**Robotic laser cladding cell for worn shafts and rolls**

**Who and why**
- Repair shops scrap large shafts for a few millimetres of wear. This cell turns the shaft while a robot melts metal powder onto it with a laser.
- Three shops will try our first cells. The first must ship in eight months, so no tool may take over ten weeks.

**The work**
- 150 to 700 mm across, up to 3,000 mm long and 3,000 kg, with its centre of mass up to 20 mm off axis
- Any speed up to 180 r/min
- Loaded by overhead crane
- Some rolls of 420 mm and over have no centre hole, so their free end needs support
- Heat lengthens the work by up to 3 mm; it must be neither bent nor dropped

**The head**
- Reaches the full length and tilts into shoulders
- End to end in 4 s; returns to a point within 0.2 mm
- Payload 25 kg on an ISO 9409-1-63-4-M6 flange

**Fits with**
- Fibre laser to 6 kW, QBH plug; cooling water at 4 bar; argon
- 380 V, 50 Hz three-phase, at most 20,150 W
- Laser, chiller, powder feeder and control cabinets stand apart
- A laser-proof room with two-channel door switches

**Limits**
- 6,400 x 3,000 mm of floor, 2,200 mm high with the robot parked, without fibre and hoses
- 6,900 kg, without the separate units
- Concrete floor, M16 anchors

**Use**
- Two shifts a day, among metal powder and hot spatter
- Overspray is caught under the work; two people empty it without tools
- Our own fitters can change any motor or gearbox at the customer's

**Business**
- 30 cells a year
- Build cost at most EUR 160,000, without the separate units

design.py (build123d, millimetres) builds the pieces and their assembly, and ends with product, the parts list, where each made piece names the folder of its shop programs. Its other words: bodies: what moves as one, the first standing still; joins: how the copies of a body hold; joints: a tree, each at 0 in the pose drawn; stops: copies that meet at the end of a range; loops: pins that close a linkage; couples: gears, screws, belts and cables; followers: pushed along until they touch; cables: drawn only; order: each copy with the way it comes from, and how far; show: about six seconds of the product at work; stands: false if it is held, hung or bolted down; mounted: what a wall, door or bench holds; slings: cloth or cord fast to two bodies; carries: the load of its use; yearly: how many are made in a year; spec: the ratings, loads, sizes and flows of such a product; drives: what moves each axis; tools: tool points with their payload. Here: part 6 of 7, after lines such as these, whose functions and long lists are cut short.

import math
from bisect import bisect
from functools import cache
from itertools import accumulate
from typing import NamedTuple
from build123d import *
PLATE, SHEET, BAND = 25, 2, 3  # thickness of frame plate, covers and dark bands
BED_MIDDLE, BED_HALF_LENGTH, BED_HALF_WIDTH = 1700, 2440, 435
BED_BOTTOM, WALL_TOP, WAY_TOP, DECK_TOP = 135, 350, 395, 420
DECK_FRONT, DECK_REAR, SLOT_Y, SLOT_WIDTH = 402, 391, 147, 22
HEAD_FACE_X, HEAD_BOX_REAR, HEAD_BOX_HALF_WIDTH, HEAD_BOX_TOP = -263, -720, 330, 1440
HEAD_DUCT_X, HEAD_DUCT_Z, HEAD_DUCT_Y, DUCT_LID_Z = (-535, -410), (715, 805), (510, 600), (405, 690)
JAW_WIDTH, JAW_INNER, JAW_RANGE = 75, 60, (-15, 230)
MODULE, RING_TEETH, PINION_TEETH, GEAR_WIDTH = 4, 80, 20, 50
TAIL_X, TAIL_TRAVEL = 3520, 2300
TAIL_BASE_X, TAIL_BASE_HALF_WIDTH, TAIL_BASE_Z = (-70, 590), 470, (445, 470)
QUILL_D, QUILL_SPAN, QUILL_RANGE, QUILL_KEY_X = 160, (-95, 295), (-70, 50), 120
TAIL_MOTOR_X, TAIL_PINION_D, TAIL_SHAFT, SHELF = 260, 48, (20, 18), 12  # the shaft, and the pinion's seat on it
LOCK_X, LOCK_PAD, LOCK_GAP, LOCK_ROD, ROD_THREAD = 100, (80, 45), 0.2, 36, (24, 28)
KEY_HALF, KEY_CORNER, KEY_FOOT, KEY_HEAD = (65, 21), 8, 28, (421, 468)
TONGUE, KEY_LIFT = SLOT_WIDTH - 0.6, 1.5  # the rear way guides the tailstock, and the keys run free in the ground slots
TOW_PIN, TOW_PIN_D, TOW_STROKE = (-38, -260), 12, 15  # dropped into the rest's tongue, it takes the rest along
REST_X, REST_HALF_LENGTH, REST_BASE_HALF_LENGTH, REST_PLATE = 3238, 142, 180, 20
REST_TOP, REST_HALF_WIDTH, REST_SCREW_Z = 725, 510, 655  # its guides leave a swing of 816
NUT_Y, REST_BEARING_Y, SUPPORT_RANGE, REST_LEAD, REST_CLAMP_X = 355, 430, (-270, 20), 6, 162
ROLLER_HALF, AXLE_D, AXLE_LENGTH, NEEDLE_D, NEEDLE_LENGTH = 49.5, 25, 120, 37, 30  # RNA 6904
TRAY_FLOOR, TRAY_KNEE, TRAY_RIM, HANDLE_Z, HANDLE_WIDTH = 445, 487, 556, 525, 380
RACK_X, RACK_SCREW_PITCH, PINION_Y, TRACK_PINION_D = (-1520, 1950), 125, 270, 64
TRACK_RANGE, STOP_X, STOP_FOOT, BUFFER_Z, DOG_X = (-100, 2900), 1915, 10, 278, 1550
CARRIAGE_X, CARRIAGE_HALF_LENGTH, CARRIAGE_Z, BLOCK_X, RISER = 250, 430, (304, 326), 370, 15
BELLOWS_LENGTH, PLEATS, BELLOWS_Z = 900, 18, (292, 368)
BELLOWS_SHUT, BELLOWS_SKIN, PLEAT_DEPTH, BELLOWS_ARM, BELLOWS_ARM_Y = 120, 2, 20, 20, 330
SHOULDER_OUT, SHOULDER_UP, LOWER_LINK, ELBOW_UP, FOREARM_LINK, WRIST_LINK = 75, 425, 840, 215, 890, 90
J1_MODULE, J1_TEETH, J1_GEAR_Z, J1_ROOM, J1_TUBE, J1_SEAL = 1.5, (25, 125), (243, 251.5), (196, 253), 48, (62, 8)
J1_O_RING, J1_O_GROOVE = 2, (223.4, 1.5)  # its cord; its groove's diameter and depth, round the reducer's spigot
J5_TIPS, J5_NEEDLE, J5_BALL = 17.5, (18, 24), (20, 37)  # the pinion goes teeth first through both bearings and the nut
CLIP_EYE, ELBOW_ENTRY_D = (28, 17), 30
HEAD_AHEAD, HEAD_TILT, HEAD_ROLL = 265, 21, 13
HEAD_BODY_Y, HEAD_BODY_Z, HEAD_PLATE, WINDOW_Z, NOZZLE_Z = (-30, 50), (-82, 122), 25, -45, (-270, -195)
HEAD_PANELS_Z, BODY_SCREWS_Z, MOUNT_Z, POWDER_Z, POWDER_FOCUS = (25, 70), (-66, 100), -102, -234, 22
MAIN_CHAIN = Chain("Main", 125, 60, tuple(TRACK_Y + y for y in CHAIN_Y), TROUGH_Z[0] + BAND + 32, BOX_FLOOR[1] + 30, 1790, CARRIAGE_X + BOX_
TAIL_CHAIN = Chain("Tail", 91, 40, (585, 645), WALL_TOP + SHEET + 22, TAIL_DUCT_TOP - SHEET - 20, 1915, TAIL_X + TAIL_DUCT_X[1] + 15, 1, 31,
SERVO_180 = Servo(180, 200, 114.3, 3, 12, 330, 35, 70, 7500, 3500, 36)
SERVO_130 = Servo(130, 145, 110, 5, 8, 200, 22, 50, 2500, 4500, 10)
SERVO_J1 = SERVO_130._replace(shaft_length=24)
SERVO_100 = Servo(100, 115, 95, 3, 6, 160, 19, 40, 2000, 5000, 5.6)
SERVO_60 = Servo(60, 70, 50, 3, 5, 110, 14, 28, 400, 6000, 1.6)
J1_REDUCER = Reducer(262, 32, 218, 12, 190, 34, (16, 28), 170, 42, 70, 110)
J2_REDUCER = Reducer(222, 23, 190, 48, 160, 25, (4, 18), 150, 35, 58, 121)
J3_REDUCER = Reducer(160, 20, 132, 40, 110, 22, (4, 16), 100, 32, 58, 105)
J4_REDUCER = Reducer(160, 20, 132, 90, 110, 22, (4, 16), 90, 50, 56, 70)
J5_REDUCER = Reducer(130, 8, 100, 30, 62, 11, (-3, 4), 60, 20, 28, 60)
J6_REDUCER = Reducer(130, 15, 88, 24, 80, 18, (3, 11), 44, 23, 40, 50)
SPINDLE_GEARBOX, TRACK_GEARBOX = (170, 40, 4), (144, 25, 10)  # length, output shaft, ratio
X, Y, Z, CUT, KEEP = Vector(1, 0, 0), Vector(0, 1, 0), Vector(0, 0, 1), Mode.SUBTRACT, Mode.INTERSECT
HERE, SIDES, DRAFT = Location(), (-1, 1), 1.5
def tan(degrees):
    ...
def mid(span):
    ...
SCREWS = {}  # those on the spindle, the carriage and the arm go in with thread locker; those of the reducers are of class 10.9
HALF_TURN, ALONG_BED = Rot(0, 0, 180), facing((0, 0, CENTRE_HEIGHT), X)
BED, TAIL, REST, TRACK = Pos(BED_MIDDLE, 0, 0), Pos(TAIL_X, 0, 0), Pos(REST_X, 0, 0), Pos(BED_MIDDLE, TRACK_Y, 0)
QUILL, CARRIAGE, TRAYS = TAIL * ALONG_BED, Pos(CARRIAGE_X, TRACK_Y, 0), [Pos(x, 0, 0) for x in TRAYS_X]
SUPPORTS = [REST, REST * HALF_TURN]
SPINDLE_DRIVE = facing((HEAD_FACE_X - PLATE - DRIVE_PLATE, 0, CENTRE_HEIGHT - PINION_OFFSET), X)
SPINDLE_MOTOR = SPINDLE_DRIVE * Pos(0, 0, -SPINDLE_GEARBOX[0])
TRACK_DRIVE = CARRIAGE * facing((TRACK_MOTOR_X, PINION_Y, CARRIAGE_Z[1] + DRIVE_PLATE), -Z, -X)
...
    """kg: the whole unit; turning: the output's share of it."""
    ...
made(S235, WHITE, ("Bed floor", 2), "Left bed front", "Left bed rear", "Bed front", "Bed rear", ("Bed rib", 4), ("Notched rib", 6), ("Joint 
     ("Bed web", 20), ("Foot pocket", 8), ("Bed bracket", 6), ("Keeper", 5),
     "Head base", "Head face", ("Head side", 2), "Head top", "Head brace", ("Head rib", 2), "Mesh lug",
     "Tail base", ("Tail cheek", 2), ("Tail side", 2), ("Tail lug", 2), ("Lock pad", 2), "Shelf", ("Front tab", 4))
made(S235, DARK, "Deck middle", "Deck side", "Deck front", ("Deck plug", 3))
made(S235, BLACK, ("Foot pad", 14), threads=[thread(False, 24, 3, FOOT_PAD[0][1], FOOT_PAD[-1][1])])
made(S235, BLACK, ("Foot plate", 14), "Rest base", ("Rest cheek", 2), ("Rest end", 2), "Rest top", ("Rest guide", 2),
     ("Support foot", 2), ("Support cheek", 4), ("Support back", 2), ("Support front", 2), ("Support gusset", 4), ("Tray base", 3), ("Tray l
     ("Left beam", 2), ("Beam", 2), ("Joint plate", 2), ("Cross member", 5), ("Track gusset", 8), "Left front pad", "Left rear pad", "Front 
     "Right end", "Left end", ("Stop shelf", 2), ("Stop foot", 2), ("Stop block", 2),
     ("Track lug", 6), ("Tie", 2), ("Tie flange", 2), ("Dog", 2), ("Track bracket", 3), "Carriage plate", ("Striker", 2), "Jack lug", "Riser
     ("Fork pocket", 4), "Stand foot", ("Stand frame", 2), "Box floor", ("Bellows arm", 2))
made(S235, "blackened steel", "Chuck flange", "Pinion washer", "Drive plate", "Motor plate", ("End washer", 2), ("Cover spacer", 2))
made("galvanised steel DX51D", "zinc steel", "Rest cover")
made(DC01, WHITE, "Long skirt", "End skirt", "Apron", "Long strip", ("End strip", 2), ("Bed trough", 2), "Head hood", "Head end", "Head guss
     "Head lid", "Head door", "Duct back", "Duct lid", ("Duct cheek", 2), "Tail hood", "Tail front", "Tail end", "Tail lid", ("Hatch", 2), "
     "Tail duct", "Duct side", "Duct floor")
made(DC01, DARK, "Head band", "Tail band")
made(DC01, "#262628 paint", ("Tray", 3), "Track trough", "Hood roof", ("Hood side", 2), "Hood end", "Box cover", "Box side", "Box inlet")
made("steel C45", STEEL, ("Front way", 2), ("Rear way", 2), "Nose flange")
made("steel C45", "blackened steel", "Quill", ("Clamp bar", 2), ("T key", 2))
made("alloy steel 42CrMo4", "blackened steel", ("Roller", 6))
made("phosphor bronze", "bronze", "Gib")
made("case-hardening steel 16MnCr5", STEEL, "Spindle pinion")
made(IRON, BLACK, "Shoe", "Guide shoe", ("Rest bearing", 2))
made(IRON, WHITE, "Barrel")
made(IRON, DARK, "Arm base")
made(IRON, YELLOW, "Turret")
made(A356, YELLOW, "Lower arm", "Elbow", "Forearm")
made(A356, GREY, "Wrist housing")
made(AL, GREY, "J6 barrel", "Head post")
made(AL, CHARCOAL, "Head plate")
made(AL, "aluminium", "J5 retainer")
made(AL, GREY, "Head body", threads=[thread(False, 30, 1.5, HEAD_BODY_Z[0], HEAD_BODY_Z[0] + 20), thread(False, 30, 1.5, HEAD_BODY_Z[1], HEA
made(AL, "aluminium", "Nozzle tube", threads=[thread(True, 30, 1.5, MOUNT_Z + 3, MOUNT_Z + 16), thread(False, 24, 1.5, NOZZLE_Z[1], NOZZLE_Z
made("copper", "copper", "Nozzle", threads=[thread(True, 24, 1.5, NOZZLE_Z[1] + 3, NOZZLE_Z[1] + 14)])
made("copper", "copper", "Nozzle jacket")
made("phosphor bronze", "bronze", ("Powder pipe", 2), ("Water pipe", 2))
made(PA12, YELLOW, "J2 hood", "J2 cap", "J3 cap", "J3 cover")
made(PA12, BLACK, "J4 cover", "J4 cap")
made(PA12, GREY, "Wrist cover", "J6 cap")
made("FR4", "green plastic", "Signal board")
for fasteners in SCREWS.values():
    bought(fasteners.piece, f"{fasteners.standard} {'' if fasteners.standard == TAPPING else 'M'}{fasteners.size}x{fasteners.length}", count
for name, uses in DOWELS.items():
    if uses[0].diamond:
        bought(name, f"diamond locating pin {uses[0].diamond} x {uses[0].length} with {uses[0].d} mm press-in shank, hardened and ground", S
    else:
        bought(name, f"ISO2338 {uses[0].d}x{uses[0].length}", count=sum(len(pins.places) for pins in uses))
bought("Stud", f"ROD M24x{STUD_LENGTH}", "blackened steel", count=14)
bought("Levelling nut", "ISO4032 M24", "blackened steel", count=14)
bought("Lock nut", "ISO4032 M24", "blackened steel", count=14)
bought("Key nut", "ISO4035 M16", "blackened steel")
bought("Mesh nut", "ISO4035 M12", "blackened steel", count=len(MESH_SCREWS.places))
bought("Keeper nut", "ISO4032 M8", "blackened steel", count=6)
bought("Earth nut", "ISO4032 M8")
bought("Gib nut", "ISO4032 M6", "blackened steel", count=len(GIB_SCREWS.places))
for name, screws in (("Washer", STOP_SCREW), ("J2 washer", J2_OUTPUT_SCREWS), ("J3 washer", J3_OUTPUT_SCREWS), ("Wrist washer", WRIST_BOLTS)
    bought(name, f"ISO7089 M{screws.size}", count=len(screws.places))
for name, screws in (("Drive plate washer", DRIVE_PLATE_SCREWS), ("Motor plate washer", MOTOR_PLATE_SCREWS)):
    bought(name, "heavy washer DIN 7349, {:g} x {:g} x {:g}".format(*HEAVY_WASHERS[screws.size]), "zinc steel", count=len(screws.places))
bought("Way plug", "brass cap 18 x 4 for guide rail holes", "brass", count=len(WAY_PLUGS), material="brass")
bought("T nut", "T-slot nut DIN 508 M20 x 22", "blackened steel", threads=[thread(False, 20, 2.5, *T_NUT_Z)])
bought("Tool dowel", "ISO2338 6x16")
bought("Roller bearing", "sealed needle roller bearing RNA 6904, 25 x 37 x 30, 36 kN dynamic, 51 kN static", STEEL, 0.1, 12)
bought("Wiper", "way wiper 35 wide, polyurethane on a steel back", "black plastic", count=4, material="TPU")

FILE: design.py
bought("Oil nipple", "grease nipple DIN 71412 A M6", "zinc steel", count=2, threads=[thread(True, 6, 1, 0, -5.5)])
bought("J1 seal", "radial shaft seal 48 x 62 x 8", "black rubber", material="rubber NBR")
bought("J1 O-ring", f"ORING {J1_REDUCER.spigot}x{J1_O_RING}", "black rubber", material="rubber NBR")
bought("Arm plug", "blanking plug 46 mm", "black rubber", material="rubber")
bought("Turret clip", "ring for 25 mm conduit on M8 stud", BLACK, threads=[thread(True, 8, 1.25, 0, -11)])
bought("Earth lug", "earth cable lug 10 mm2, M8", "copper", count=2, material="copper")
bought("Head grommet", "edge grommet for 2 mm sheet", "black rubber", material="rubber")
bought("Tail grommet", "edge grommet for 4 mm sheet", "black rubber", material="rubber")
bought("Conduit grommet", "grommet for 25 mm conduit", "black rubber", material="rubber")
bought("Cable grip", "cable grip 5 mm", "black plastic", material="PA6")
bought("Gas fitting", "push-in gas fitting M5 with seal, 6 mm hose", DARK, material="brass", threads=[thread(True, 5, 0.8, 0, -5)])
bought("Roller pin", f"hardened and ground dowel pin {AXLE_D} x {AXLE_LENGTH}, tolerance h6, 60 HRC", STEEL, count=6, material="bearing steel 100Cr6")  # the needles run on it
bought("Bed socket", "modular heavy-duty connector 40-pole with earth, 500 V, power contacts of 70 A", "#8d9094 paint", 0.6, material="aluminium", threads=BED_SOCKET_SCREWS.threads())
bought("Supply socket", "modular heavy-duty connector 64-pole with earth, 500 V, power contacts of 40 A", DARK, 1.4, material="aluminium", threads=SOCKET_SCREWS.threads())
bought("Base socket", "modular heavy-duty connector 46-pole with earth, 500 V, power contacts of 25 A", DARK, 0.5, material="aluminium")
SLEWING = "rotary table bearing ZKLDF 395, double-row axial angular contact ball, 395 x 525 x 65, preloaded, shielded and greased"
CHUCK, CENTRE = "independent four-jaw chuck 780 with self-locking jaw screws and a second, reversed set of jaws", "live centre Morse 6, 60 degrees, with draw-off nut"
bought("Slewing outer ring", SLEWING, STEEL)
bought("Slewing inner ring", SLEWING, STEEL)
bought("Ring gear", "internal ring gear module 4, 80 teeth, 50 wide, with hardened teeth", STEEL)
bought("Chuck", CHUCK, "#a4a5a8 paint", 370, material="cast iron")
bought("Jaw", CHUCK, "#b0b1b4 paint", count=4)
bought("Live centre", CENTRE, STEEL)
bought("Centre point", CENTRE, STEEL)
bought("Centre nut", CENTRE, STEEL)
for axis, (_, _, ratio), kg, mount, motor, frame, end in (("Spindle", SPINDLE_GEARBOX, 24, SPINDLE_GEARBOX_SCREWS, SPINDLE_MOTOR_SCREWS, SPINDLE_DRIVE, PINION_SCREWS.threads()),
                                                          ("Track", TRACK_GEARBOX, 8, TRACK_GEARBOX_SCREWS, TRACK_MOTOR_SCREWS, TRACK_DRIVE, END_SCREWS.threads(TRACK_DRIVE)[1:])):
    what = f"planetary gearbox {ratio}:1 with clamp hub"
    bought(f"{axis} gearbox", what, SILVER, 0.6 * kg, threads=mount.threads() + motor.threads(frame))
    bought(f"{axis} gearbox output", what, STEEL, 0.37 * kg, threads=end)
    bought(f"{axis} gearbox input", what, STEEL, 0.03 * kg)
for axis, kind in (("Spindle", SERVO_180), ("J1", SERVO_J1), ("J2", SERVO_130), ("J3", SERVO_100), ("J4", SERVO_60), ("J5", SERVO_60), ("J6", SERVO_60)):
    servo(axis, kind)
servo("Track", SERVO_130, SILVER)
reducer("J1", "hollow cycloidal reducer", J1_REDUCER, 19.5, output=J1_OUTPUT_SCREWS.threads(), hub="centre gear, cable tube and pinion with clamp hub")
bought("J1 centre gear", PIECES["J1 reducer"]["bought"], STEEL)
reducer("J2", "cycloidal reducer", J2_REDUCER, 13, J2_MOTOR_SCREWS.threads(J2), J2_OUTPUT_SCREWS.threads())
reducer("J3", "cycloidal reducer", J3_REDUCER, 6, J3_MOTOR_SCREWS.threads(J3), J3_OUTPUT_SCREWS.threads())
reducer("J4", "hollow hypoid gearbox", J4_REDUCER, 6, hub="pinion cartridge")
bought("J4 cartridge", PIECES["J4 reducer"]["bought"], STEEL)
reducer("J5", "hollow hypoid gearbox", J5_REDUCER, 2, pinion=[thread(True, J5_BALL[0], 1, PINION_NUT[0], PINION_NUT[1] + 1)], hub="long pinion shaft", turning=0.3)
for ring_name in ("J5 bearing inner", "J5 bearing outer"):
    bought(ring_name, "double-row angular contact ball bearing 3904-2RS, 20 x 37 x 13", STEEL, 0.025)
bought("J5 nut", "self-locking bearing nut KM4, M20 x 1", STEEL, threads=[thread(False, J5_BALL[0], 1, *PINION_NUT)])
bought("J5 needle bearing", "drawn cup needle bearing HK 1814-RS, 18 x 24 x 14, with seal", STEEL, 0.014)
reducer("J6", "strain wave reducer", J6_REDUCER, 1.6, J6_MOTOR_SCREWS.threads(J6), J6_OUTPUT_SCREWS.threads(J6))
bought("Track rack", "rack set module 2 with hardened teeth, pinion of 32 teeth with hub and keyway", STEEL)
bought("Track pinion", PIECES["Track rack"]["bought"], STEEL)
bought("Tail rack", "rack set module 2, pinion of 24 teeth with hub and keyway", STEEL)
bought("Tail pinion", PIECES["Tail rack"]["bought"], STEEL)
bought("Tail gear motor", "gear motor 380 V 180 W, 20 r/min, 60 N m, with brake, encoder and long output bearing", DARK, 13)
bought("Tail motor shaft", PIECES["Tail gear motor"]["bought"], STEEL, 2, threads=END_SCREWS.threads(TAIL_DRIVE)[:1])
bought("Cylinder", "hydraulic cylinder 80/45 x 120, 63 bar, with 24 V position sensor", DARK, 16)
bought("Piston rod", PIECES["Cylinder"]["bought"], "chrome", threads=[thread(True, 24, 3, QUILL_SPAN[1], QUILL_SPAN[1] - 35)])
bought("Lock cylinder", "spring-applied clamp cylinder 80 kN, released by 140 bar, with 24 V stroke switch", DARK, 11, 2)
bought("Lock rod", PIECES["Lock cylinder"]["bought"], STEEL, 2.9, 2, threads=[thread(True, ROD_THREAD[0], 3, KEY_HEAD[1], KEY_HEAD[1] - ROD_THREAD[1])])
bought("Plunger", "indexing plunger M20, pin 12 x 15, with rest position", "blackened steel", threads=[thread(True, PLUNGER_THREAD[0], 2.5, 0, -PLUNGER_THREAD[1])])
bought("Tow pin", PIECES["Plunger"]["bought"], "blackened steel")
bought("Tail switch", "inductive limit switch 24 V, 12 mm range", DARK, 0.04, 2, "PBT-GF30")
bought("Power pack", "hydraulic power pack 380 V 1.5 kW, 6 l/min, 140 bar, with accumulator, relieving pressure reducer capped at 40 bar, valves and pressure switches", "#3d5f8a paint", 56)
bought("Oiler", "electric slideway oiler 24 V 10 W, 0.5 l, with level switch", "#8d9094 paint", 1.2, material="aluminium")
bought("Oil fitting", "oil metering unit M8 for 4 mm line", "brass", count=len(OIL_PORTS), material="brass", threads=[thread(True, 8, 1.25, 0, -8)])
bought("Breather", "sintered breather filter M10", "bronze", material="bronze", threads=[thread(True, 10, 1.5, 0, -8)])
bought("Quill wiper", "press-in wiper ring 160 x 170 x 7", "black rubber", material="rubber NBR")
bought("Gauge", "panel pressure gauge 100 bar", "chrome", 0.5)
bought("Rest screw", "lead screw Tr36x6, right and left hand, with two nut blocks and their grease nipples", STEEL)
bought("Rest nut", PIECES["Rest screw"]["bought"], "bronze", count=2, material="bronze", threads=SUPPORT_SCREWS.threads(REST)[:2])
bought("Rail", "profile rail guide size 35 with flanged blocks", STEEL, count=2)
bought("Guide block", PIECES["Rail"]["bought"], STEEL, 1.6, 4, threads=BLOCK_SCREWS.threads())
bought("Buffer", "rubber buffer 40 x 25 with M8 stud", "black rubber", 0.06, 2, "rubber", threads=[thread(True, 8, 1.25, 0, -18)])
bought("Bellows", "way bellows 900 wide, fire-resistant fabric on PVC frames, with sliding end frame", "#3c3c3e fabric", 4, material="fabric")
bought("Bellows frame", PIECES["Bellows"]["bought"], "#3c3c3e plastic", material="PVC")
bought("Left bellows", "way bellows 900 wide, fire-resistant fabric on PVC frames", "#3c3c3e fabric", 4, material="fabric")
CHAINS = {MAIN_CHAIN: "carriage", TAIL_CHAIN: "tailstock"}
for chain, fixed, towed in ((MAIN_CHAIN, TROUGH_CHAIN_SCREWS, BOX_CHAIN_SCREWS), (TAIL_CHAIN, TAIL_CHAIN_SCREWS, DUCT_CHAIN_SCREWS)):
    what, places = f"closed cable chain {chain.y[1] - chain.y[0]} x {chain.depth}, pitch {chain.pitch}, with strain-relief end brackets", chain_places(chain)
    bought(f"{chain.name} chain run", what, "#28282a plastic", material="PA6", threads=fixed.threads(places[0]))
    bought(f"{chain.name} link", what, "#28282a plastic", count=chain.links - chain.still, material="PA6")
    bought(f"{chain.name} chain end", what, "#28282a plastic", material="PA6", threads=towed.threads(places[-1]))
bought("Limit switch", "inductive limit switch 24 V, two channels, 8 mm range", DARK, 0.15, material="PBT-GF30")
for name, what, colour, count in (("Stop button", "emergency stop button 22 mm, two NC contacts, 24 V", "#b3141c plastic", 1),
                                  ("Head button", "push button 22 mm, 24 V", "#3a3b3e plastic", 2), ("Tail button", "push button 22 mm, white, 24 V", "#d6d7d9 plastic", 2)):
    bought(name, what, colour, 0.05, count, "PA6", threads=[thread(True, 22, 1, 0, -16)])
bought("Button nut", "ring nut M22 x 1", "black plastic", 0.004, 5, "PA6", threads=[thread(False, 22, 1, -SHEET, -SHEET - 6)])
bought("Board spacer", "nylon spacer 7 x 3.2 x 6", "white plastic", count=4, material="PA6")
bought("Conduit clip", "clip for 25 mm conduit", "black plastic", count=2, material="PA6")
bought("Optics", "laser optics cell 6 kW: QBH socket, collimator with focus ring, and focusing lens", "chrome", 0.7, threads=[thread(True, 30, 1.5, HEAD_BODY_Z[1], HEAD_BODY_Z[1] - 16)])
bought("Centring mount", "X-Y nozzle centring mount M30 x 1.5, sealed, with lock", CHARCOAL, 0.15, material="aluminium",
       threads=[thread(True, 30, 1.5, HEAD_BODY_Z[0], HEAD_BODY_Z[0] + 16), thread(False, 30, 1.5, MOUNT_Z, MOUNT_Z + 17)])
bought("Window drawer", "protective window 24 mm in its sealed drawer", "#4f86c0 paint", 0.08, material="aluminium")
bought("Water fitting", "push-in water fitting M10 with seal, 6 mm hose", "copper", count=2, material="brass", threads=[thread(True, 10, 1.5, 0, -7)])

def every(*names):
    """All copies of these pieces, or of these joints' screws; a name with its number stands for that copy."""
    return [copy for name in names for copy in (SCREWS[name].names if name in SCREWS else [f"{name}-{k + 1}" for k in range(COUNTS[name])] if name in COUNTS else [name])]


def share(name, part, parts):
    """The copies of a piece that belong to one of several like groups."""
    count = len(every(name)) // parts
    return every(name)[part * count:(part + 1) * count]


def xyz(where):
    return [round(v, 4) for v in (where.position if isinstance(where, Location) else where)]


def way_of(place):
    return xyz(Plane(place).z_dir)


def link_body(chain, k):
    return "frame" if k <= chain.still else CHAINS[chain] if k == chain.links else f"{chain.name.lower()} link {k - chain.still + 1}"


SUPPORT_NAMES, AXES = ("rear support", "front support"), ("J1", "J2", "J3", "J4", "J5", "J6")
BODIES = {
    "frame": [],
    "spindle": every("Slewing inner ring", "Ring gear", "Ring gear screw", "Chuck flange", "Flange screw", "Flange plug", "Chuck", "Chuck bolt"),
    **{f"jaw {k}": [f"Jaw-{k}"] for k in range(1, 5)},
    "spindle pinion": every("Spindle pinion", "Spindle gearbox output", "Pinion washer", "Pinion screw"),
    "spindle rotor": every("Spindle rotor", "Spindle gearbox input"),
    "tailstock": every("Tail base", "Shoe", "Guide shoe", "Gib", "Tail cheek", "Tail side", "Tail lug", "Tail gear motor", "Barrel", "Cylinder", "Shelf", "Power pack", "Tail hood",
                       "Tail front", "Tail end", "Tail band", "Tail lid", "Hatch", "Duct plate", "Duct plate screw", "Tail duct", "Duct side", "Tail chain end", "Gauge", "Tail button", "Button nut-4", "Button nut-5", "Keeper-2",
                       "Lock pad", "Lock cylinder", "Lock screw", "Tail grommet", "Gib screw", "Gib nut", "Wiper", "Wiper screw", "Oil nipple", "Tail switch", "Tail switch screw",
                       "Shoe screw", "Tail keeper screw", "Tail motor screw", "Barrel screw", "Quill key", "Key nut", "Cylinder screw", "Shelf screw", "Pump screw",
                       "Tail hood screw", "Tail band screw", "Tail lid screw", "Hatch screw", "Gauge screw", "Duct chain screw",
                       "Plunger", "Quill wiper", "Oil fitting", "Breather", "Oiler", "Front tab", "Duct floor"),
    "tail pinion": every("Tail motor shaft", "Tail pinion", "End washer-1", "End screw-1"),
    **{f"lock {k}": [f"Lock rod-{k}", f"T key-{k}"] for k in (1, 2)},
    "tow pin": every("Tow pin"),
    "quill": every("Quill", "Nose flange", "Nose screw", "Live centre", "Centre nut", "Piston rod"),
    "centre": every("Centre point"),
    "rest": every("Rest base", "Rest cheek", "Rest end", "Rest top", "Rest guide", "Rest bearing", "Clamp bar", "Clamp screw", "Guide screw", "Lip screw", "Bearing screw",
                  "Rest cover", "Cover spacer", "Cover screw", *REST_DOWELS.names),
    "rest screw": every("Rest screw"),
    **{name: [copy for piece in ("Support foot", "Support cheek", "Support back", "Support front", "Support gusset", "Roller pin", "Rest nut", "Support screw")
              for copy in share(piece, k, 2)] for k, name in enumerate(SUPPORT_NAMES)},
    **{f"roller {k + 1}": [f"Roller-{k + 1}", *share("Roller bearing", k, 6)] for k in range(6)},
    **{f"tray {k + 1}": [f"Keeper-{k + 3}", *(copy for piece in ("Tray", "Tray base", "Tray lug", "Handle", "Tray keeper screw", "Keeper nut") for copy in share(piece, k, 3))] for k in range(3)},
    "carriage": every("Guide block", "Carriage plate", "Striker", "Riser", "Fork plate", "Fork pocket", "Motor plate", "Track gearbox", "Track servo", "Bellows", "Limit switch",
                      "Stand foot", "Stand frame", "Box floor", "Box cover", "Box side", "Box inlet", "Main chain end", "Signal board", "Board spacer", "Cable grip", "Grip screw", "Arm base", "Base socket", "J1 output", "Block screw", "Arm bolt",
                      "Motor plate screw", "Track gearbox screw", "Track motor screw", "Bellows screw", "Switch screw", "Stand screw", "Box screw", "Box chain screw",
                      "Board screw", "Base socket screw", "J1 output screw", "Left bellows", "Bellows arm", "Bellows arm screw", "Arm dowel", "J1 dowel",
                      "Motor plate washer", "Jack lug", "Mesh screw-2", "Mesh nut-2", *MOTOR_PLATE_DOWELS.names),
    "bellows frame": every("Bellows frame"),
    "track pinion": every("Track gearbox output", "Track pinion", "End washer-2", "End screw-2"),
    "track rotor": every("Track rotor", "Track gearbox input"),
    "turret": every("Turret", "J2 hood", "J1 reducer", "J1 servo", "J2 reducer", "J2 servo", "J1 case screw", "J2 case screw", "J1 motor screw", "J2 motor screw", "J2 hood screw",
                    "J1 seal", "J1 O-ring", "Grease plug", "Turret clip"),
    "J1 centre gear": every("J1 centre gear"),
    "lower arm": every("Lower arm", "J2 cap", "J3 cap", "Conduit clip", "J2 output", "J3 output", "J2 output screw", "J3 output screw", "J2 cap screw", "J3 cap screw", "Clip screw",
                       "J2 washer", "J3 washer", "J2 dowel", "J3 dowel", "Arm plug"),
    "elbow": every("Elbow", "Conduit grommet", "J3 cover", "J4 cover", "J4 cap", "J3 reducer", "J3 servo", "J4 reducer", "J4 servo", "J3 case screw", "J4 case screw", "J3 motor screw",
                   "J4 motor screw", "J3 cover screw", "J4 cover screw", "J4 cap screw", "J4 cartridge", "J4 cartridge screw"),
    "forearm": every("Forearm", "Wrist housing", "Wrist cover", "J4 output", "J5 reducer", "J5 servo", "J4 output screw", "J5 case screw", "J5 motor screw", "Wrist screw", "Wrist cover screw",
                     "Wrist bolt", "Wrist washer", "J4 dowel", "Wrist dowel", "J5 bearing outer", "J5 needle bearing", "J5 retainer", "J5 retainer screw"),
    "wrist": every("J6 barrel", "J6 cap", "J5 output", "J6 reducer", "J6 servo", "J5 output screw", "J6 case screw", "J6 motor screw", "J6 cap screw", "J5 dowel"),
    "head": every("J6 output", "Tool dowel", "Gas fitting", "Head post", "Head plate", "Head body", "Optics", "Window drawer", "Water fitting", "Nozzle tube", "Nozzle", "Powder pipe",
                  "J6 output screw", "Post screw", "Head body screw", "Drawer screw", "Water plug", "Centring mount", "Nozzle jacket", "Water pipe", "Head dowel"),
    **{f"{axis} rotor": every(f"{axis} rotor", f"{axis} input") for axis in AXES},
    "J5 rotor": every("J5 rotor", "J5 input", "J5 bearing inner", "J5 nut"),
    **{link_body(chain, k): [copy] for chain in CHAINS for k, copy in enumerate(every(f"{chain.name} link"), chain.still) if k > chain.still},
}


def joint(name, kind, on, moves, at, axis, span=None, **more):
    return {"name": name, "type": kind, "on": on, "moves": moves, "at": xyz(at), "axis": xyz(axis), **({"range": list(span)} if span else {}), **more}


def spins(name, on, place):
    return joint(name, "hinge", on, name, place, way_of(place))


REST_TRAVEL = REST_X - REST_CLAMP_X - 25 - (BED_MIDDLE + RIBS_X[STOP_RIB] + PLATE / 2)
REST_RANGE = (-REST_TRAVEL, TAIL_X + TAIL_BASE_X[0] - REST_X - REST_BASE_HALF_LENGTH)
# The ranges are the arm's own. The controller keeps it out of the bed, the chuck and the box's stand, which J2 meets at -65 while J1 is near 0
JOINTS = [
    joint("track", "slide", "frame", "carriage", CARRIAGE * Pos(0, 0, DECK), X, TRACK_RANGE),
    joint("J1", "hinge", "carriage", "turret", J1, Z, (-170, 170)),
    joint("J2", "hinge", "turret", "lower arm", J2, X, (-100, 160)),
    joint("J3", "hinge", "lower arm", "elbow", J3, X, (-268, 190)),
    joint("J4", "hinge", "elbow", "forearm", J4, Y, (-200, 200)),
    joint("J5", "hinge", "forearm", "wrist", WRIST, X, (-140, 140)),
    joint("J6", "hinge", "wrist", "head", J6, Y, (-270 - HEAD_ROLL, 270 - HEAD_ROLL)),
    joint("spindle", "hinge", "frame", "spindle", ALONG_BED * Pos(0, 0, HEAD_FACE_X + PLATE), X),
    joint("tailstock", "slide", "frame", "tailstock", TAIL * Pos(mid(TAIL_BASE_X), 0, WAY_TOP), X, (-TAIL_TRAVEL, 0)),  # with the trays lifted off, and the rest in tow or ahead
    joint("quill", "slide", "tailstock", "quill", QUILL * Pos(0, 0, QUILL_KEY_X), X, QUILL_RANGE),
    *(joint(f"lock {k + 1}", "slide", "tailstock", f"lock {k + 1}", lock * Pos(0, 0, mid(LOCK_PISTON)), Z, (0, KEY_LIFT)) for k, lock in enumerate(LOCKS)),
    joint("tow pin", "slide", "tailstock", "tow pin", PLUNGER, Z, (-TOW_STROKE, 0), holds_by=["Tow pin-1", "Plunger-1"]),
    joint("bellows frame", "slide", "carriage", "bellows frame", CARRIAGE * Pos(BELLOWS_END, 0, CARRIAGE_Z[0]), X, (BELLOWS_SHUT - BELLOWS_LENGTH, 0), lifts_off=True),
    joint("rest", "slide", "frame", "rest", REST * Pos(0, 0, DECK_TOP), X, REST_RANGE, holds_by=["Clamp bar-1", "Deck middle-1"]),
    joint("rest screw", "hinge", "rest", "rest screw", REST * Pos(0, 0, REST_SCREW_Z), Y, [360 * v / REST_LEAD for v in SUPPORT_RANGE], holds_by=["Rest screw-1", "Rest nut-1"]),
    *(joint(name, "slide", "rest", name, side * Pos(0, NUT_Y, REST_TOP), way, SUPPORT_RANGE) for name, side, way in zip(SUPPORT_NAMES, SUPPORTS, (Y, -Y))),
    *(joint(f"jaw {k + 1}", "slide", "spindle", f"jaw {k + 1}", jaw * Pos(200, 0, 0), Plane(jaw).x_dir, JAW_RANGE, holds_by=[f"Jaw-{k + 1}", "Chuck-1"]) for k, jaw in enumerate(JAWS)),
    *(joint(f"tray {k + 1}", "slide", "frame", f"tray {k + 1}", tray * Pos(0, 0, TRAY_FLOOR), Z, (0, 700), loose=True) for k, tray in enumerate(TRAYS)),
    *(spins(f"roller {k + 1}", SUPPORT_NAMES[k // 3], place) for k, place in enumerate(ROLLER_PLACES)),
    spins("centre", "quill", QUILL * Pos(0, 0, -135)),
    spins("spindle pinion", "frame", SPINDLE_DRIVE), spins("spindle rotor", "frame", SPINDLE_MOTOR), spins("tail pinion", "tailstock", TAIL_DRIVE),
    spins("track pinion", "carriage", TRACK_DRIVE), spins("track rotor", "carriage", TRACK_MOTOR), spins("J1 centre gear", "turret", J1),
    *(spins(f"{axis} rotor", on, place) for axis, on, place in zip(AXES, ("turret", "turret", "elbow", "elbow", "forearm", "wrist"), (J1_MOTOR, J2_MOTOR, J3_MOTOR, J4_MOTOR, J5_MOTOR, J6_MOTOR))),
    *(joint(link_body(chain, k), "hinge", link_body(chain, k - 1), link_body(chain, k), place, Y * -chain.way, (-2 - bend, chain.bend - bend), limp=True)
      for chain in CHAINS for k, (place, bend) in enumerate(zip(chain_places(chain), chain_bends(chain))) if chain.still < k < chain.links),
]
LOOPS = [{"between": [link_body(chain, chain.links - 1), towing], "at": xyz(chain_places(chain)[-1]), "axis": xyz(Y)} for chain, towing in CHAINS.items()]


def geared(follows, drive, ratio, follower, driver, **more):
    return {"follows": follows, "drive": drive, "ratio": ratio, "between": every(follower, driver), **more}


COUPLES = [
    geared("spindle pinion", "spindle", RING_TEETH / PINION_TEETH, "Spindle pinion", "Ring gear"),
    geared("spindle rotor", "spindle pinion", SPINDLE_GEARBOX[2], "Spindle gearbox input", "Spindle gearbox output", unit=True),
    geared("track pinion", "track", -360 / (math.pi * TRACK_PINION_D), "Track pinion", "Track rack", unit=True),
    geared("track rotor", "track pinion", TRACK_GEARBOX[2], "Track gearbox input", "Track gearbox output", unit=True),
    geared("tail pinion", "tailstock", -360 / (math.pi * TAIL_PINION_D), "Tail pinion", "Tail rack", unit=True),
    *(geared(name, "rest screw", REST_LEAD / 360, f"Rest nut-{k + 1}", "Rest screw", unit=True) for k, name in enumerate(SUPPORT_NAMES)),
    geared("J1 centre gear", "J1", J1_REDUCER.ratio * J1_TEETH[0] / J1_TEETH[1], "J1 centre gear", "J1 output", unit=True),
    geared("J1 rotor", "J1 centre gear", -J1_TEETH[1] / J1_TEETH[0], "J1 input", "J1 centre gear", unit=True),
    *(geared(f"{axis} rotor", axis, gear.ratio, f"{axis} input", f"{axis} output", unit=True)
      for axis, gear in zip(AXES[1:], (J2_REDUCER, J3_REDUCER, J4_REDUCER, J5_REDUCER, J6_REDUCER))),
]

# Servos give 48, 12, 6.4 and 1.27 N m rated, and 2.5 times that at peak; the gearing passes 80 to 90%.
# The quill stays on the accumulator through the relieving reducer, capped at 40 bar: it gives way as the work grows with heat, and its check valve holds it when power fails.
# The locks hold by their springs; the tailstock's inverter limits its force.
DRIVES = [{"joint": name, "by": every(*by), "rated": rated, "peak": peak, "speed": speed, "brake": True} for name, by, rated, peak, speed in (
    ("track", ("Track servo", "Track rotor"), 3300, 8200, 1000), ("J1", ("J1 servo", "J1 rotor"), 1100, 2700, 210), ("J2", ("J2 servo", "J2 rotor"), 1230, 3000, 210),
    ("J3", ("J3 servo", "J3 rotor"), 570, 1400, 265), ("J4", ("J4 servo", "J4 rotor"), 71, 178, 420), ("J5", ("J5 servo", "J5 rotor"), 61, 152, 420),
    ("J6", ("J6 servo", "J6 rotor"), 50, 125, 720), ("spindle", ("Spindle servo", "Spindle rotor"), 690, 1700, 1200),
    ("tailstock", ("Tail gear motor", "Tail motor shaft"), 2400, 4800, 50), ("quill", ("Cylinder", "Piston rod"), 20000, 20000, 20),
    *((f"lock {k}", (f"Lock cylinder-{k}", f"Lock rod-{k}"), 80000, 80000, 5) for k in (1, 2)))]


def welds(piece, *others):
    """Fillet welds, MAG on plate and TIG on sheet."""
    return [[a, b, "weld"] for a in every(piece) for b in every(*others)]


def pairs(a, b, how="weld"):
    """Joins each copy of b to its own copy of a."""
    return [[every(a)[k * COUNTS[a] // COUNTS[b]], copy, how] for k, copy in enumerate(every(b))]


def halves(copies, places, joint):
    """Of these copies, those in a frame's left section and those in its right one."""
    return [[copy for copy, place in zip(copies, places) if (place.position.X > joint.position.X) == right] for right in (False, True)]


# Each section's floor, front and rear wall and ribs; each one's front and rear beam and pad, cross members and gussets.
BED_PIECES = (("Bed floor-1", "Left bed front-1", "Left bed rear-1", every("Bed rib", "Notched rib-1", "Joint rib-1")),
              ("Bed floor-2", "Bed front-1", "Bed rear-1", every("Notched rib")[1:] + ["Joint rib-2"]))
TRACK_PIECES = list(zip((every("Left beam"), every("Beam")), (every("Left front pad", "Left rear pad"), every("Front pad", "Rear pad")),
                        (every("Cross member")[:2], every("Cross member")[2:]), halves(every("Track gusset"), GUSSETS, TRACK_SECTIONS[1])))
TRACK_LUGS, TRACK_BRACKETS = halves(every("Track lug"), TRACK_FEET, TRACK_SECTIONS[1]), (every("Track bracket")[:2], every("Track bracket")[2:])


def bed_welds(k):
    floor, front, rear, ribs = BED_PIECES[k]
    return [*welds(floor, front, rear, *ribs, *share("Bed web", k, 2), *share("Foot pocket", k, 2)), *welds(front, *ribs), *welds(rear, *ribs, *share("Bed bracket", k, 2))]


def track_welds(k):
    beams, pads, members, gussets = TRACK_PIECES[k]
    outside = ([f"Tie-{k + 1}"], [f"Dog-{k + 1}", *TRACK_BRACKETS[k]])
    return [join for side in range(2) for join in welds(
        beams[side], pads[side], *members, f"Joint plate-{k + 1}", ("Left end", "Right end")[k], *gussets[side::2], *TRACK_LUGS[k][side::2], *outside[side])]


def pressed(dowels, joint, *seats):
    """Dowels pressed into a piece of the left section, or of the right one."""
    return [[pin, f"{seat}-1", "press"] for seat, pins in zip(seats, halves(dowels.names, [dowels.frame * place for place in dowels.places], joint)) for pin in pins]


JOINS = [
    *bed_welds(0), *bed_welds(1), *welds("Deck middle", "Deck plug-1"), *welds("Deck side", "Deck plug-2"), *welds("Deck front", "Deck plug-3"),
    *pairs("Foot plate", "Foot pad"),
    *welds("Head base", "Head face", "Head side", "Head brace", "Head rib"), *welds("Head face", "Head side", "Head top", "Head rib", "Mesh lug"), *welds("Head side", "Head top", "Head brace"),
    *welds("Head hood", "Head end", "Head front", "Duct back"), *welds("Duct back", "Duct cheek"), *welds("Head end", "Head gusset"),
    *welds("Tail base", "Tail cheek", "Tail side", "Tail lug", "Lock pad"), *welds("Tail cheek", "Tail side"), *welds("Tail hood", "Front tab", "Tail end"),
    *welds("Duct plate", "Tail duct", "Duct side"), *welds("Tail duct", "Duct side", "Duct floor"), *welds("Duct side", "Duct floor"),
    *welds("Rest base", "Rest cheek"), *welds("Rest cheek", "Rest end"),
    *pairs("Support foot", "Support cheek"), *pairs("Support foot", "Support gusset"), *pairs("Support back", "Support cheek"), *pairs("Support front", "Support cheek"), *pairs("Support cheek", "Support gusset"),
    *([pin, cheek, "press"] for k in range(2) for pin in share("Roller pin", k, 2) for cheek in share("Support cheek", k, 2)),
    *pairs("Roller", "Roller bearing", "press"),     *pairs("Tray", "Tray base"), *pairs("Tray base", "Tray lug"), *pairs("Tray", "Handle"),
    *track_welds(0), *track_welds(1), *pairs("Tie", "Tie flange"),
    *welds("Stop shelf-1", "Cross member-5", "Right end"), *welds("Stop shelf-2", "Cross member-1", "Left end"), *pairs("Stop shelf", "Stop foot"), *pairs("Stop foot", "Stop block"),
    *welds("Track trough", "Track bracket", "Hood side", "Hood end"), *welds("Hood roof", "Hood side", "Hood end"),
    *welds("Carriage plate", "Striker", "Jack lug"), *pairs("Fork plate", "Fork pocket"), *welds("Stand frame", "Stand foot", "Box floor"), *welds("Box cover", "Box side", "Box inlet"),
    *([f"{axis} input-1", f"{axis} rotor-1", "clamp"] for axis in ("J1", "J2", "J3", "J6")), *([f"{axis} gearbox input-1", f"{axis} rotor-1", "clamp"] for axis in ("Spindle", "Track")),
    ["Tool dowel-1", "Head post-1", "press"], ["Conduit grommet-1", "Elbow-1", "press"],
    ["Headstock dowel-1", "Deck front-1", "press"], ["Headstock dowel-2", "Deck side-1", "press"], *pairs("Carriage plate", "Arm dowel", "press"),
    *([f"{axis} dowel-1", f"{seat}-1", "press"] for axis, seat in zip(AXES, ("Arm base", "Lower arm", "Lower arm", "Forearm", "J5 output"))), *pairs("Forearm", "Wrist dowel", "press"),
    *([pin, f"{seat}-1", "press"] for seat, pins in (("Deck middle", TAIL_RACK_PINS), ("Rest base", REST_DOWELS), ("Head face", DRIVE_PLATE_DOWELS),
                                                    ("Carriage plate", MOTOR_PLATE_DOWELS), ("Head post", POST_DOWELS), ("Head body", BODY_DOWELS)) for pin in pins.names),
    *pressed(WAY_DOWELS, BED, "Left bed rear", "Bed rear"), *(join for pins in (RAIL_PINS, RACK_PINS) for join in pressed(pins, TRACK_SECTIONS[1], "Left rear pad", "Rear pad")),
    *([pin, plate, "press"] for plates, pins in (("Joint rib", BED_JOINT_DOWELS), ("Joint plate", TRACK_JOINT_DOWELS)) for pin in pins.names for plate in every(plates)),
    *([plug, f"{'Rear' if place.position.Y > 0 else 'Front'} way-{1 + (place.position.X > BED_MIDDLE)}", "glue"] for plug, place in zip(every("Way plug"), WAY_PLUGS)),
    ["Quill wiper-1", "Barrel-1", "press"], ["J1 seal-1", "Turret-1", "press"], ["Arm plug-1", "Lower arm-1", "press"], ["J5 needle bearing-1", "Wrist housing-1", "press"], ["J5 bearing inner-1", "J5 input-1", "press"],
    ["Bellows-1", "Bellows frame-1", "glue"],  # bonded by the bellows' maker
    ["Live centre-1", "Quill-1", "press"],  # a self-holding Morse taper
    *pairs("Nozzle", "Powder pipe", "solder"), *pairs("Nozzle", "Nozzle jacket", "solder"), *pairs("Nozzle jacket", "Water pipe", "solder"),  # silver solder, by torch
]


def put(names, way=Z, travel=300):
    return [{"put": every(*([names] if isinstance(names, str) else names)), "from": xyz(way), "travel": travel}]


def first(*names):
    return [{"put": every(*names)}]


def drive(name, part=0, parts=1):
    """One step for each direction in which these screws go in."""
    ways = {}
    for copy, place in zip(every(name), SCREWS[name].placed()):
        if copy in share(name, part, parts):
            ways.setdefault(tuple(way_of(place)), []).append(copy)
    return [step for way, names in ways.items() for step in put(names, way, SCREWS[name].length + 10)]


def aside(name, steps, way=None, travel=300):
    """Builds a group aside, then puts it in."""
    return [{"group": name, "steps": steps}, {"put": [f"@{name}"], **({"from": xyz(way), "travel": travel} if way is not None else {})}]


def geared_servo(axis, place, travel=300):
    """A servo takes its reducer's input gear, and goes in with it."""
    way = Plane(place).z_dir
    return [*aside(f"{axis} drive", first(f"{axis} servo", f"{axis} rotor") + put(f"{axis} input", way), -way, travel), *drive(f"{axis} motor screw")]


def plugged_servo(axis, place):
    """A servo whose keyed shaft slides into a pinion that is there already."""
    return [*put((f"{axis} servo", f"{axis} rotor"), -Plane(place).z_dir), *drive(f"{axis} motor screw")]


def gear_unit(axis, place, *more):
    return [*put((f"{axis} reducer", f"{axis} output", *more), Plane(place).z_dir), *drive(f"{axis} case screw")]


def gearbox(axis, plate, place, pinion):
    way = Plane(place).z_dir
    return [*first(plate), *put([f"{axis} gearbox{part}" for part in ("", " output", " input")], -way), *drive(f"{axis} gearbox screw"),
            *put((f"{axis} servo", f"{axis} rotor"), -way), *drive(f"{axis} motor screw"), *put(pinion, way)]


def roller(k):
    way, (inner, outer) = Plane(ROLLER_PLACES[k]).z_dir, share("Roller bearing", k, 6)
    return aside(f"roller {k + 1}", [*first(f"Roller-{k + 1}"), *put(inner, -way, 40), *put(outer, way, 40)], Z)


def support(k):
    mine, out = lambda name: share(name, k, 2), (X, -X)[k]
    return aside(SUPPORT_NAMES[k], [*first(*mine("Support foot")), *put(mine("Support cheek")), *put(mine("Support back") + mine("Support front")), *put(mine("Support gusset"))]) \
        [:1] + put(f"@{SUPPORT_NAMES[k]}") + drive("Support screw", k, 2) + [step for n in (2, 1, 0) for step in roller(3 * k + n)] + put(mine("Roller pin"), out, 140)


def tray(k):
    rear, front = share("Handle", k, 3)
    return aside(f"tray {k + 1}", [*first(f"Tray-{k + 1}"), *put(rear, Y), *put(front, -Y), *put(f"Tray base-{k + 1}", -Z), *put(share("Tray lug", k, 3), -Z),
                                   *put(f"Keeper-{k + 3}", Y), *drive("Tray keeper screw", k, 3), *put(share("Keeper nut", k, 3), -Y, 30)], Z)


def laid(chain, fixed, towed):
    """A chain is screwed down at both ends, and its links are snapped together round the cables."""
    links = every(f"{chain.name} link")
    return [*({"put": part, "in_place": "opened"} for part in (every(f"{chain.name} chain run", f"{chain.name} chain end"), links[::2], links[1::2])), *drive(fixed), *drive(towed)]


def lined(grommet):
    return [{"put": every(grommet), "in_place": "opened"}]


def by_path(names, *moves):
    return [{"put": every(*names), "path": [list(move) for move in moves]}]


def fitted_buttons(names, places, nuts):
    way = Plane(places[0]).z_dir
    return [*put(names, way, 80), *put(nuts, -way, 60)]


def bed_section(k):
    floor, front, rear, ribs = BED_PIECES[k]
    return aside(f"bed section {k + 1}", [*first(floor), *put(ribs), *put(share("Bed web", k, 2)), *put(share("Foot pocket", k, 2)), *put(front, -Y), *put(rear, Y),
                                          *put(share("Bed bracket", k, 2), Y)], X if k else None)


def track_section(k):
    beams, pads, members, gussets = TRACK_PIECES[k]
    return aside(f"track section {k + 1}", [*first(*members), *put(beams[0], -Y), *put(beams[1], Y), *put(f"Joint plate-{k + 1}", X * -SIDES[k]), *put(gussets), *put(pads)], X if k else None)


def rail_screws():
    """Those under the blocks go in last, with the blocks pushed aside."""
    covered = [copy for copy, place in zip(every("Rail screw"), RAIL_SCREWS.placed()) if any(abs(place.position.X - guide.position.X) < 65 for guide in BLOCKS)]
    return [*put([copy for copy in every("Rail screw") if copy not in covered], Z, 40), {**put(covered, Z, 40)[0], "aside": {guide: [200, 0, 0] for guide in every("Guide block")}}]


J4_BACK, J5_BACK = -Plane(J4_MOTOR).z_dir, -Plane(J5_MOTOR).z_dir
HEAD_UP, HEAD_REAR, HEAD_RIGHT = Plane(HEAD).z_dir, Plane(HEAD).y_dir, Plane(HEAD).x_dir
ORDER = [
    *first("Foot plate"), *put("Foot pad"), *put("Stud"), *put("Levelling nut"),
    *aside("bed", [
        *bed_section(0), *bed_section(1), *drive("Bed joint bolt"), *put(BED_JOINT_DOWELS.names, X, 60),
        *put(("Deck middle", "Deck side", "Deck front")), *put("Deck plug"), *drive("Deck screw"),
        *put(("Front way-1", "Rear way-1")), *put(("Front way-2", "Rear way-2")), *drive("Way screw"), *put(WAY_DOWELS.names, Z, 70), *put("Way plug", Z, 20),
        *put("Tail rack", X, 3000), *drive("Tail rack screw"), *put(TAIL_RACK_PINS.names, -Z, 40)], Z),
    *aside("track", [
        *track_section(0), *track_section(1), *drive("Track joint bolt"), *put(TRACK_JOINT_DOWELS.names, X, 60), *put("Right end", X), *put("Left end", -X),
        *put("Stop shelf"), *put("Stop foot"), *put("Stop block"), *put(every("Track lug")[::2] + every("Tie"), -Y), *put("Tie flange", -Y), *put(every("Track lug")[1::2] + every("Dog", "Track bracket"), Y),
        *put("Track trough"), *put("Hood side"), *put("Hood roof"), *put("Hood end", X)])[:1],
    *by_path(["@track"], (0, 0, 90), (0, 30, 0), (0, 0, 400)),
    *drive("Tie screw"),
    *({"put": every("Lock nut")[side:len(BED_FEET):2], "path": [[0, 0, 36], [0, 200 * SIDES[side], 0]]} for side in range(2)), *put(every("Lock nut")[len(BED_FEET):]),
    *aside("headstock", [
        *first("Head base"), *put("Head face", Z, 1100), *put("Mesh lug", -X), *put("Head side", -X, 600), *put("Head brace", -X), *put("Head top"), *put("Head rib", X),
        *aside("slewing ring", [*first("Slewing outer ring", "Slewing inner ring"), *put("Chuck flange", X), *drive("Flange screw"),
                                *put("Ring gear", -X), *drive("Ring gear screw"), *drive("Flange plug")], X), *drive("Slewing ring bolt"),
        *aside("mesh screw", [*first("Mesh screw-1"), *put("Mesh nut-1", Z, 60)])[:1], *by_path(["@mesh screw"], (0, 0, -60), (-150, 0, 0), (0, 0, 200), (-600, 0, 0)),
        *aside("spindle drive", [*gearbox("Spindle", "Drive plate", SPINDLE_DRIVE, "Spindle pinion"), *put("Pinion washer", X), *drive("Pinion screw")], -X, 700),
        *put("Drive plate washer", -X, 20), *drive("Drive plate screw"), *put(DRIVE_PLATE_DOWELS.names, -X, 50)], Z),
    *drive("Headstock bolt"), *put("Headstock dowel", Z, 60), *put("Keeper-1", Y, 50), *drive("Head keeper screw"),
    *put("Earth lug-1", Y, 50), *drive("Bed earth screw"), *put("Bed trough"), *drive("Trough screw"), *put("Bed socket"), *drive("Bed socket screw"),
    *aside("headstock cover", [
        *first("Head hood"), *put("Head end", -X), *put("Head gusset", Y), *put("Head front", X), *put("Duct back", Y), *put("Duct cheek-1", -X), *put("Duct cheek-2", X), *lined("Head grommet"),
        *fitted_buttons(("Stop button", "Head button"), HEAD_BUTTONS, every("Button nut")[:3])], Z, 1400),
    *drive("Head hood screw"), *put("Head band", Z, 1100), *drive("Head band screw"), *put("Head lid"), *drive("Head lid screw"), *put("Head door", -X), *drive("Head door screw"), *put("Duct lid", Y, 50), *drive("Duct lid screw"),
    *put(("Chuck", "Jaw"), X), *drive("Chuck bolt"),
    *aside("rest", [
        *first("Rest base"), *put("Rest cheek"), *put("Rest end"),
        *aside("rest top", [*first("Rest top"), *aside("rest spindle", [*first("Rest screw", "Rest nut"), *put("Rest bearing-1", Y), *put("Rest bearing-2", -Y)], -Z), *drive("Bearing screw")], Z),
        *support(0), *support(1), *put("Rest guide-1", X), *put("Rest guide-2", -X), *drive("Guide screw"), *drive("Lip screw"),
        *put("Cover spacer", Z, 40), *put("Rest cover", -Y, 1100), *drive("Cover screw"), *put(REST_DOWELS.names, -Z, 50), *put("Clamp bar", -Z), *drive("Clamp screw")], X, 1300),
    *aside("tailstock", [
        *first("Tail base"), *put("Tail cheek", Z, 900), *put("Tail side-1", -Y), *put("Tail side-2", Y), *put("Tail lug"), *put("Lock pad", -Z),
        *put(("Lock cylinder", "Lock rod"), Z, 950), *drive("Lock screw"), *put("T key", -Z), *put(("Plunger", "Tow pin"), Z, 40), *put("Tail switch", -Z), *drive("Tail switch screw"),
        *put(("Shoe", "Guide shoe"), -Z), *drive("Shoe screw"), *put("Gib", -Z), *drive("Gib screw"), *put("Gib nut", Y, 20), *put("Keeper-2", Y), *drive("Tail keeper screw"),
        *put("Wiper", -Z), *drive("Wiper screw"), *put("Oil nipple-1", -Y, 20), *put("Oil nipple-2", Y, 20),
        *put(("Tail gear motor", "Tail motor shaft"), Z, 950), *drive("Tail motor screw"), *put("Tail pinion", -Z), *put("End washer-1", -Z), *drive("End screw", 0, 2),
        *put("Barrel", -X, 500), *drive("Barrel screw"), *put("Oil fitting", -Y, 20), *put("Breather", Z, 20), *put("Quill", -X, 400), *put("Quill wiper", -X, 100),
        *drive("Quill key"), *put("Key nut", Z, 20), *put("Nose flange", -X), *drive("Nose screw"), *put(("Live centre", "Centre point", "Centre nut"), -X),
        *put(("Cylinder", "Piston rod"), X), *drive("Cylinder screw"), *put("Shelf", X), *drive("Shelf screw"), *put("Power pack", X, 450), *put("Oiler", -Y), *drive("Pump screw"),
        *aside("tailstock cover", [
            *first("Tail hood"), *put("Front tab", -X), *put("Tail end", X), *aside("tail duct", first("Duct plate") + put("Tail duct", Y) + put("Duct floor", -X) + put("Duct side", -X), Y), *drive("Duct plate screw"), *lined("Tail grommet"),
            *fitted_buttons("Tail button", TAIL_BUTTONS, every("Button nut")[3:]), *put("Gauge", -Y), *drive("Gauge screw")], Z, 900),
        *put("Tail front", Z, 900), *drive("Tail hood screw"), *put("Tail band", X), *drive("Tail band screw"), *put("Tail lid"), *drive("Tail lid screw"),
        *put("Hatch-1", -Y), *put("Hatch-2", Y), *drive("Hatch screw")], X, 800),
    *aside("tail stop", [*first("T nut"), *put("Washer"), *drive("Stop screw")], X, 800),  # tightened with the tailstock run forward
    *laid(TAIL_CHAIN, "Tail chain screw", "Duct chain screw"),
    *by_path(["Supply socket"], (-20, 0, 0), (0, 0, -127), (-500, 0, 0), (0, 0, 400)), *drive("Socket screw"),
    *by_path(["Earth lug-2"], (0, 0, 30), (300, 0, 0)), *drive("Track earth screw"), *by_path(["Earth nut"], (0, 0, 30), (300, 0, 0)),
    *put("Track rack"), *drive("Rack screw"), *put(RACK_PINS.names, Z, 50), *put("Buffer-1", -X, 60), *put("Buffer-2", X, 60),
    *put("Rail pin", Z, 30), *put(("Rail", "Guide block")), *rail_screws(),
    *aside("carriage", [*first("Carriage plate"), *put("Striker", -Z), *put("Jack lug")], Z), *drive("Block screw"),
    *aside("track drive", [*gearbox("Track", "Motor plate", TRACK_DRIVE, "Track pinion"), *put("End washer-2", -Z), *drive("End screw", 1, 2)], Z),
    *put("Motor plate washer", Z, 20), *drive("Motor plate screw"), *aside("jack screw", [*first("Mesh screw-2"), *put("Mesh nut-2", X, 60)], -X, 60), *put(MOTOR_PLATE_DOWELS.names, Z, 50),
    *put("Limit switch"), *drive("Switch screw"), *put("Bellows arm"), *drive("Bellows arm screw"),
    *put(("Bellows", "Bellows frame")), *put("Left bellows"), *drive("Bellows screw"), *put("Arm dowel", Z, 60), *put("Riser"),
    *aside("arm foot", [
        *first("Turret"), *drive("Grease plug"), *put("Turret clip", Z, 40), *put("J1 seal", -Z), *put("J1 O-ring", -Z), *gear_unit("J1", J1, "J1 centre gear"),
        *aside("arm base", first("Arm base") + put("J1 dowel", Z, 30), -Z), *drive("J1 output screw"), *put("Base socket", Y), *drive("Base socket screw")], Z),
    *(step for k in range(2) for step in aside(f"fork {k + 1}", [*first(f"Fork plate-{k + 1}"), *put(share("Fork pocket", k, 2))], (X, -X)[k], 60)),
    *(step for k, side in enumerate(SIDES) for step in by_path(every("Arm bolt")[k::2], (0, 0, 85), (0, 200 * side, 0))),
    *geared_servo("J1", J1_MOTOR), *gear_unit("J2", J2), *geared_servo("J2", J2_MOTOR), *put("J2 hood", X), *drive("J2 hood screw"),
    *aside("lower arm", first("Lower arm") + put(("J2 dowel", "J3 dowel", "Arm plug"), X, 30), -X), *put("J2 washer", -X), *drive("J2 output screw"), *put("J2 cap", -X), *drive("J2 cap screw"), *put("Conduit clip", -X), *drive("Clip screw"),
    *aside("elbow", [
        *first("Elbow"), *put("Conduit grommet", Plane(ELBOW_ENTRY).z_dir, 40), *gear_unit("J3", J3), *geared_servo("J3", J3_MOTOR), *put("J3 cover", X), *drive("J3 cover screw"),
        *gear_unit("J4", J4), *put(("J4 cartridge", "J4 input"), J4_BACK), *drive("J4 cartridge screw"), *plugged_servo("J4", J4_MOTOR), *put("J4 cover", J4_BACK), *drive("J4 cover screw")], X),
    *put("J3 washer", -X), *drive("J3 output screw"), *put("J3 cap", -X), *drive("J3 cap screw"), *aside("forearm", first("Forearm") + put("J4 dowel", Y, 30), -Y), *drive("J4 output screw"), *put("J4 cap", Y), *drive("J4 cap screw"),
    *put("Wrist dowel", -Y, 30),
    *aside("wrist", [
        *first("Wrist housing"), *put("J5 needle bearing", J5_BACK), *gear_unit("J5", J5), *put("J5 dowel", X, 30),
        *aside("J5 pinion", [*first("J5 input"), *put(("J5 bearing inner", "J5 bearing outer"), -J5_BACK), *put("J5 nut", -J5_BACK)], J5_BACK),
        *put("J5 retainer", J5_BACK), *drive("J5 retainer screw"), *plugged_servo("J5", J5_MOTOR)], -Y),
    *drive("Wrist screw"), *put("Wrist washer", -Y, 20), *drive("Wrist bolt"),
    *aside("flange drive", [
        *first("J6 barrel"), *aside("J6 unit", [*first("J6 reducer", "J6 output"), *geared_servo("J6", J6_MOTOR)], -Y), *drive("J6 case screw"), *put("J6 cap", Y), *drive("J6 cap screw")], X),
    *drive("J5 output screw"), *put("Wrist cover", -X), *drive("Wrist cover screw"),
    *aside("head post", first("Head post") + put("Tool dowel", Y, 30), -Y), *drive("J6 output screw"), *put(POST_DOWELS.names, -HEAD_REAR, 30), *put("Head plate", -HEAD_REAR), *drive("Post screw"),
    *aside("head", [
        *first("Head body"), *put(BODY_DOWELS.names, HEAD_REAR, 30), *drive("Water plug"), *put("Optics", HEAD_UP), *put("Window drawer", -HEAD_REAR), *drive("Drawer screw"), *put(("Water fitting", "Gas fitting"), HEAD_RIGHT),
        *put("Centring mount", -HEAD_UP), *put("Nozzle tube", -HEAD_UP),
        *aside("nozzle", [*first("Nozzle"), *put("Nozzle jacket", HEAD_UP), *put("Water pipe-1", -HEAD_REAR), *put("Water pipe-2", HEAD_REAR),
                          *put("Powder pipe-1", HEAD_RIGHT), *put("Powder pipe-2", -HEAD_RIGHT)], -HEAD_UP)], -HEAD_REAR, 150),
    *drive("Head body screw"),

    *aside("stand", [*first("Stand foot"), *put("Stand frame"), *put("Box floor")], Y), *drive("Stand screw"), *put("Board spacer"), *put("Signal board"), *drive("Board screw"), *put("Cable grip"), *drive("Grip screw"),
    *laid(MAIN_CHAIN, "Trough chain screw", "Box chain screw"),
    *aside("box", [*first("Box cover"), *put("Box side", X), *put("Box inlet", -X)], Z), *drive("Box screw"),
    *put(("Apron", "Long skirt", "End skirt"), -Y), *drive("Skirt screw"), *put(("Long strip", "End strip"), -Y), *drive("Strip screw"),
    *tray(0), *tray(1), *tray(2),
]


def via(body_name, frame, *points):
    return [(body_name, (frame * Pos(*point)).position) for point in points]


def plugged(body_name, motor, servo, lead, rear=False):
    """The straight run along a servo into its plug."""
    out, face = servo.frame / 2 + 0.6 * plug_height(servo), -servo.length * (0.97 if rear else 0.78)
    return via(body_name, motor, (out, 0, face + (-lead if rear else lead)), (out, 0, face))


def through(chain, y):
    """A lane of a cable chain: a point in the middle of each link."""
    middles = [(k, place * Pos(chain.pitch / 2 if k < chain.links else 15, chain.way * (y - mid(chain.y)), 0)) for k, place in enumerate(chain_places(chain))]
    return [(link_body(chain, k), place.position, Plane(place).x_dir) for k, place in middles]


def cable(d, *runs, finish="black rubber"):
    """A cable along straight runs, with a bend of four diameters at each corner."""
    route, points = [stop for run in runs for stop in run], []
    for k, (body_name, point, *fixed) in enumerate(route):
        legs = [b[1] - a[1] for a, b in zip(route[max(k - 1, 0):k + 1], route[max(k, 1):k + 2])]
        into, out = legs[0].normalized(), legs[-1].normalized()
        reach = min(4 * d * tan(into.get_angle(out) / 2), (0.9 if k == 1 else 0.49) * legs[0].length, (0.9 if k == len(route) - 2 else 0.49) * legs[-1].length)
        spots = [(point, fixed[0])] if fixed else [(point - into * reach, into), (point + out * reach, out)] if reach > 2 else [(point, into + out)]
        points += [[body_name, xyz(spot), xyz(way.normalized())] for spot, way in spots]
    return {"d": d, "finish": finish, "through": points}


def from_bed(y, *points):
    return via("frame", HERE, (BED_SOCKET.position.X + 30, y, TAIL_CHAIN.low), *points)


def to_headstock(y, x):
    return from_bed(y, (x, y, TAIL_CHAIN.low), (x, y, mid(HEAD_DUCT_Z)))


def to_tailstock(y, x):
    return [*from_bed(y), *through(TAIL_CHAIN, y), *via("tailstock", TAIL, (x, y, TAIL_CHAIN.high))]


def to_carriage(y):
    return [*via("frame", HERE, (SOCKET.position.X - 70, y, 380), (1930, y, 380), (1860, y, MAIN_CHAIN.low)), *through(MAIN_CHAIN, y)]


def button_loop(body_name, a, b):
    return cable(4, via(body_name, a, (0, 0, -45), (0, 0, -62)), via(body_name, b, (0, 0, -62), (0, 0, -45)))


def from_base(x):
    """From the socket in a loose loop round the base's room, which takes up J1's twist, and up the tube."""
    return via("carriage", ARM, *((x, y, z) for y, z in ((166, 92), (100, 92), (30, 15), (-95, 15), (-88, 135), (0, 157))))


def from_tail_switch(switch, z):
    hole = (TAIL.inverse() * switch * Pos(SWITCH_LEAD, 0)).position
    return cable(4, via("tailstock", switch, (20, 0, 6), (SWITCH_LEAD, 0, 6)), via("tailstock", TAIL, (hole.X, hole.Y, z), (TAIL_MOTOR_X, 40, z), (TAIL_MOTOR_X, SLOT_Y - 55, z)))


def from_elbow(x, *points):
    return via("elbow", ELBOW * ELBOW_ENTRY, (0.6 * x, 0, -14)) + via("elbow", ELBOW, *points)


def to_forearm(x):
    return [*from_elbow(x, (8 + x, -125, 26), (8 + x, -166, 90), (8 + x, -166, ELBOW_UP)), *via("forearm", FOREARM, (8 + x, -335, 0))]


def in_clip(clip, *places):
    return via("lower arm", clip, *((CLIP_EYE[0], y, CLIP_EYE[1]) for y in places))


CONDUIT_WAY = [*via("turret", ARM * TURRET_CLIP, (-60, 0, CLIP_HEIGHT)), *via("turret", ARM, (-300, 100, 295)),
               *via("lower arm", SHOULDER, (-300, 10, -130), (-275, 10, 10), (-262, 131, 10)),
               *in_clip(CLIPS[0], -30), *via("lower arm", SHOULDER, (-246, 165, 400)), *in_clip(CLIPS[1], 40, -40),
               *via("lower arm", SHOULDER, (-265, -85, LOWER_LINK + 20)), *via("elbow", ELBOW, (-130, -275, 10)), *via("elbow", ELBOW * ELBOW_ENTRY, (0, 0, 130), (0, 0, -12))]
EARTH_WIRE = "#7fa82a plastic"
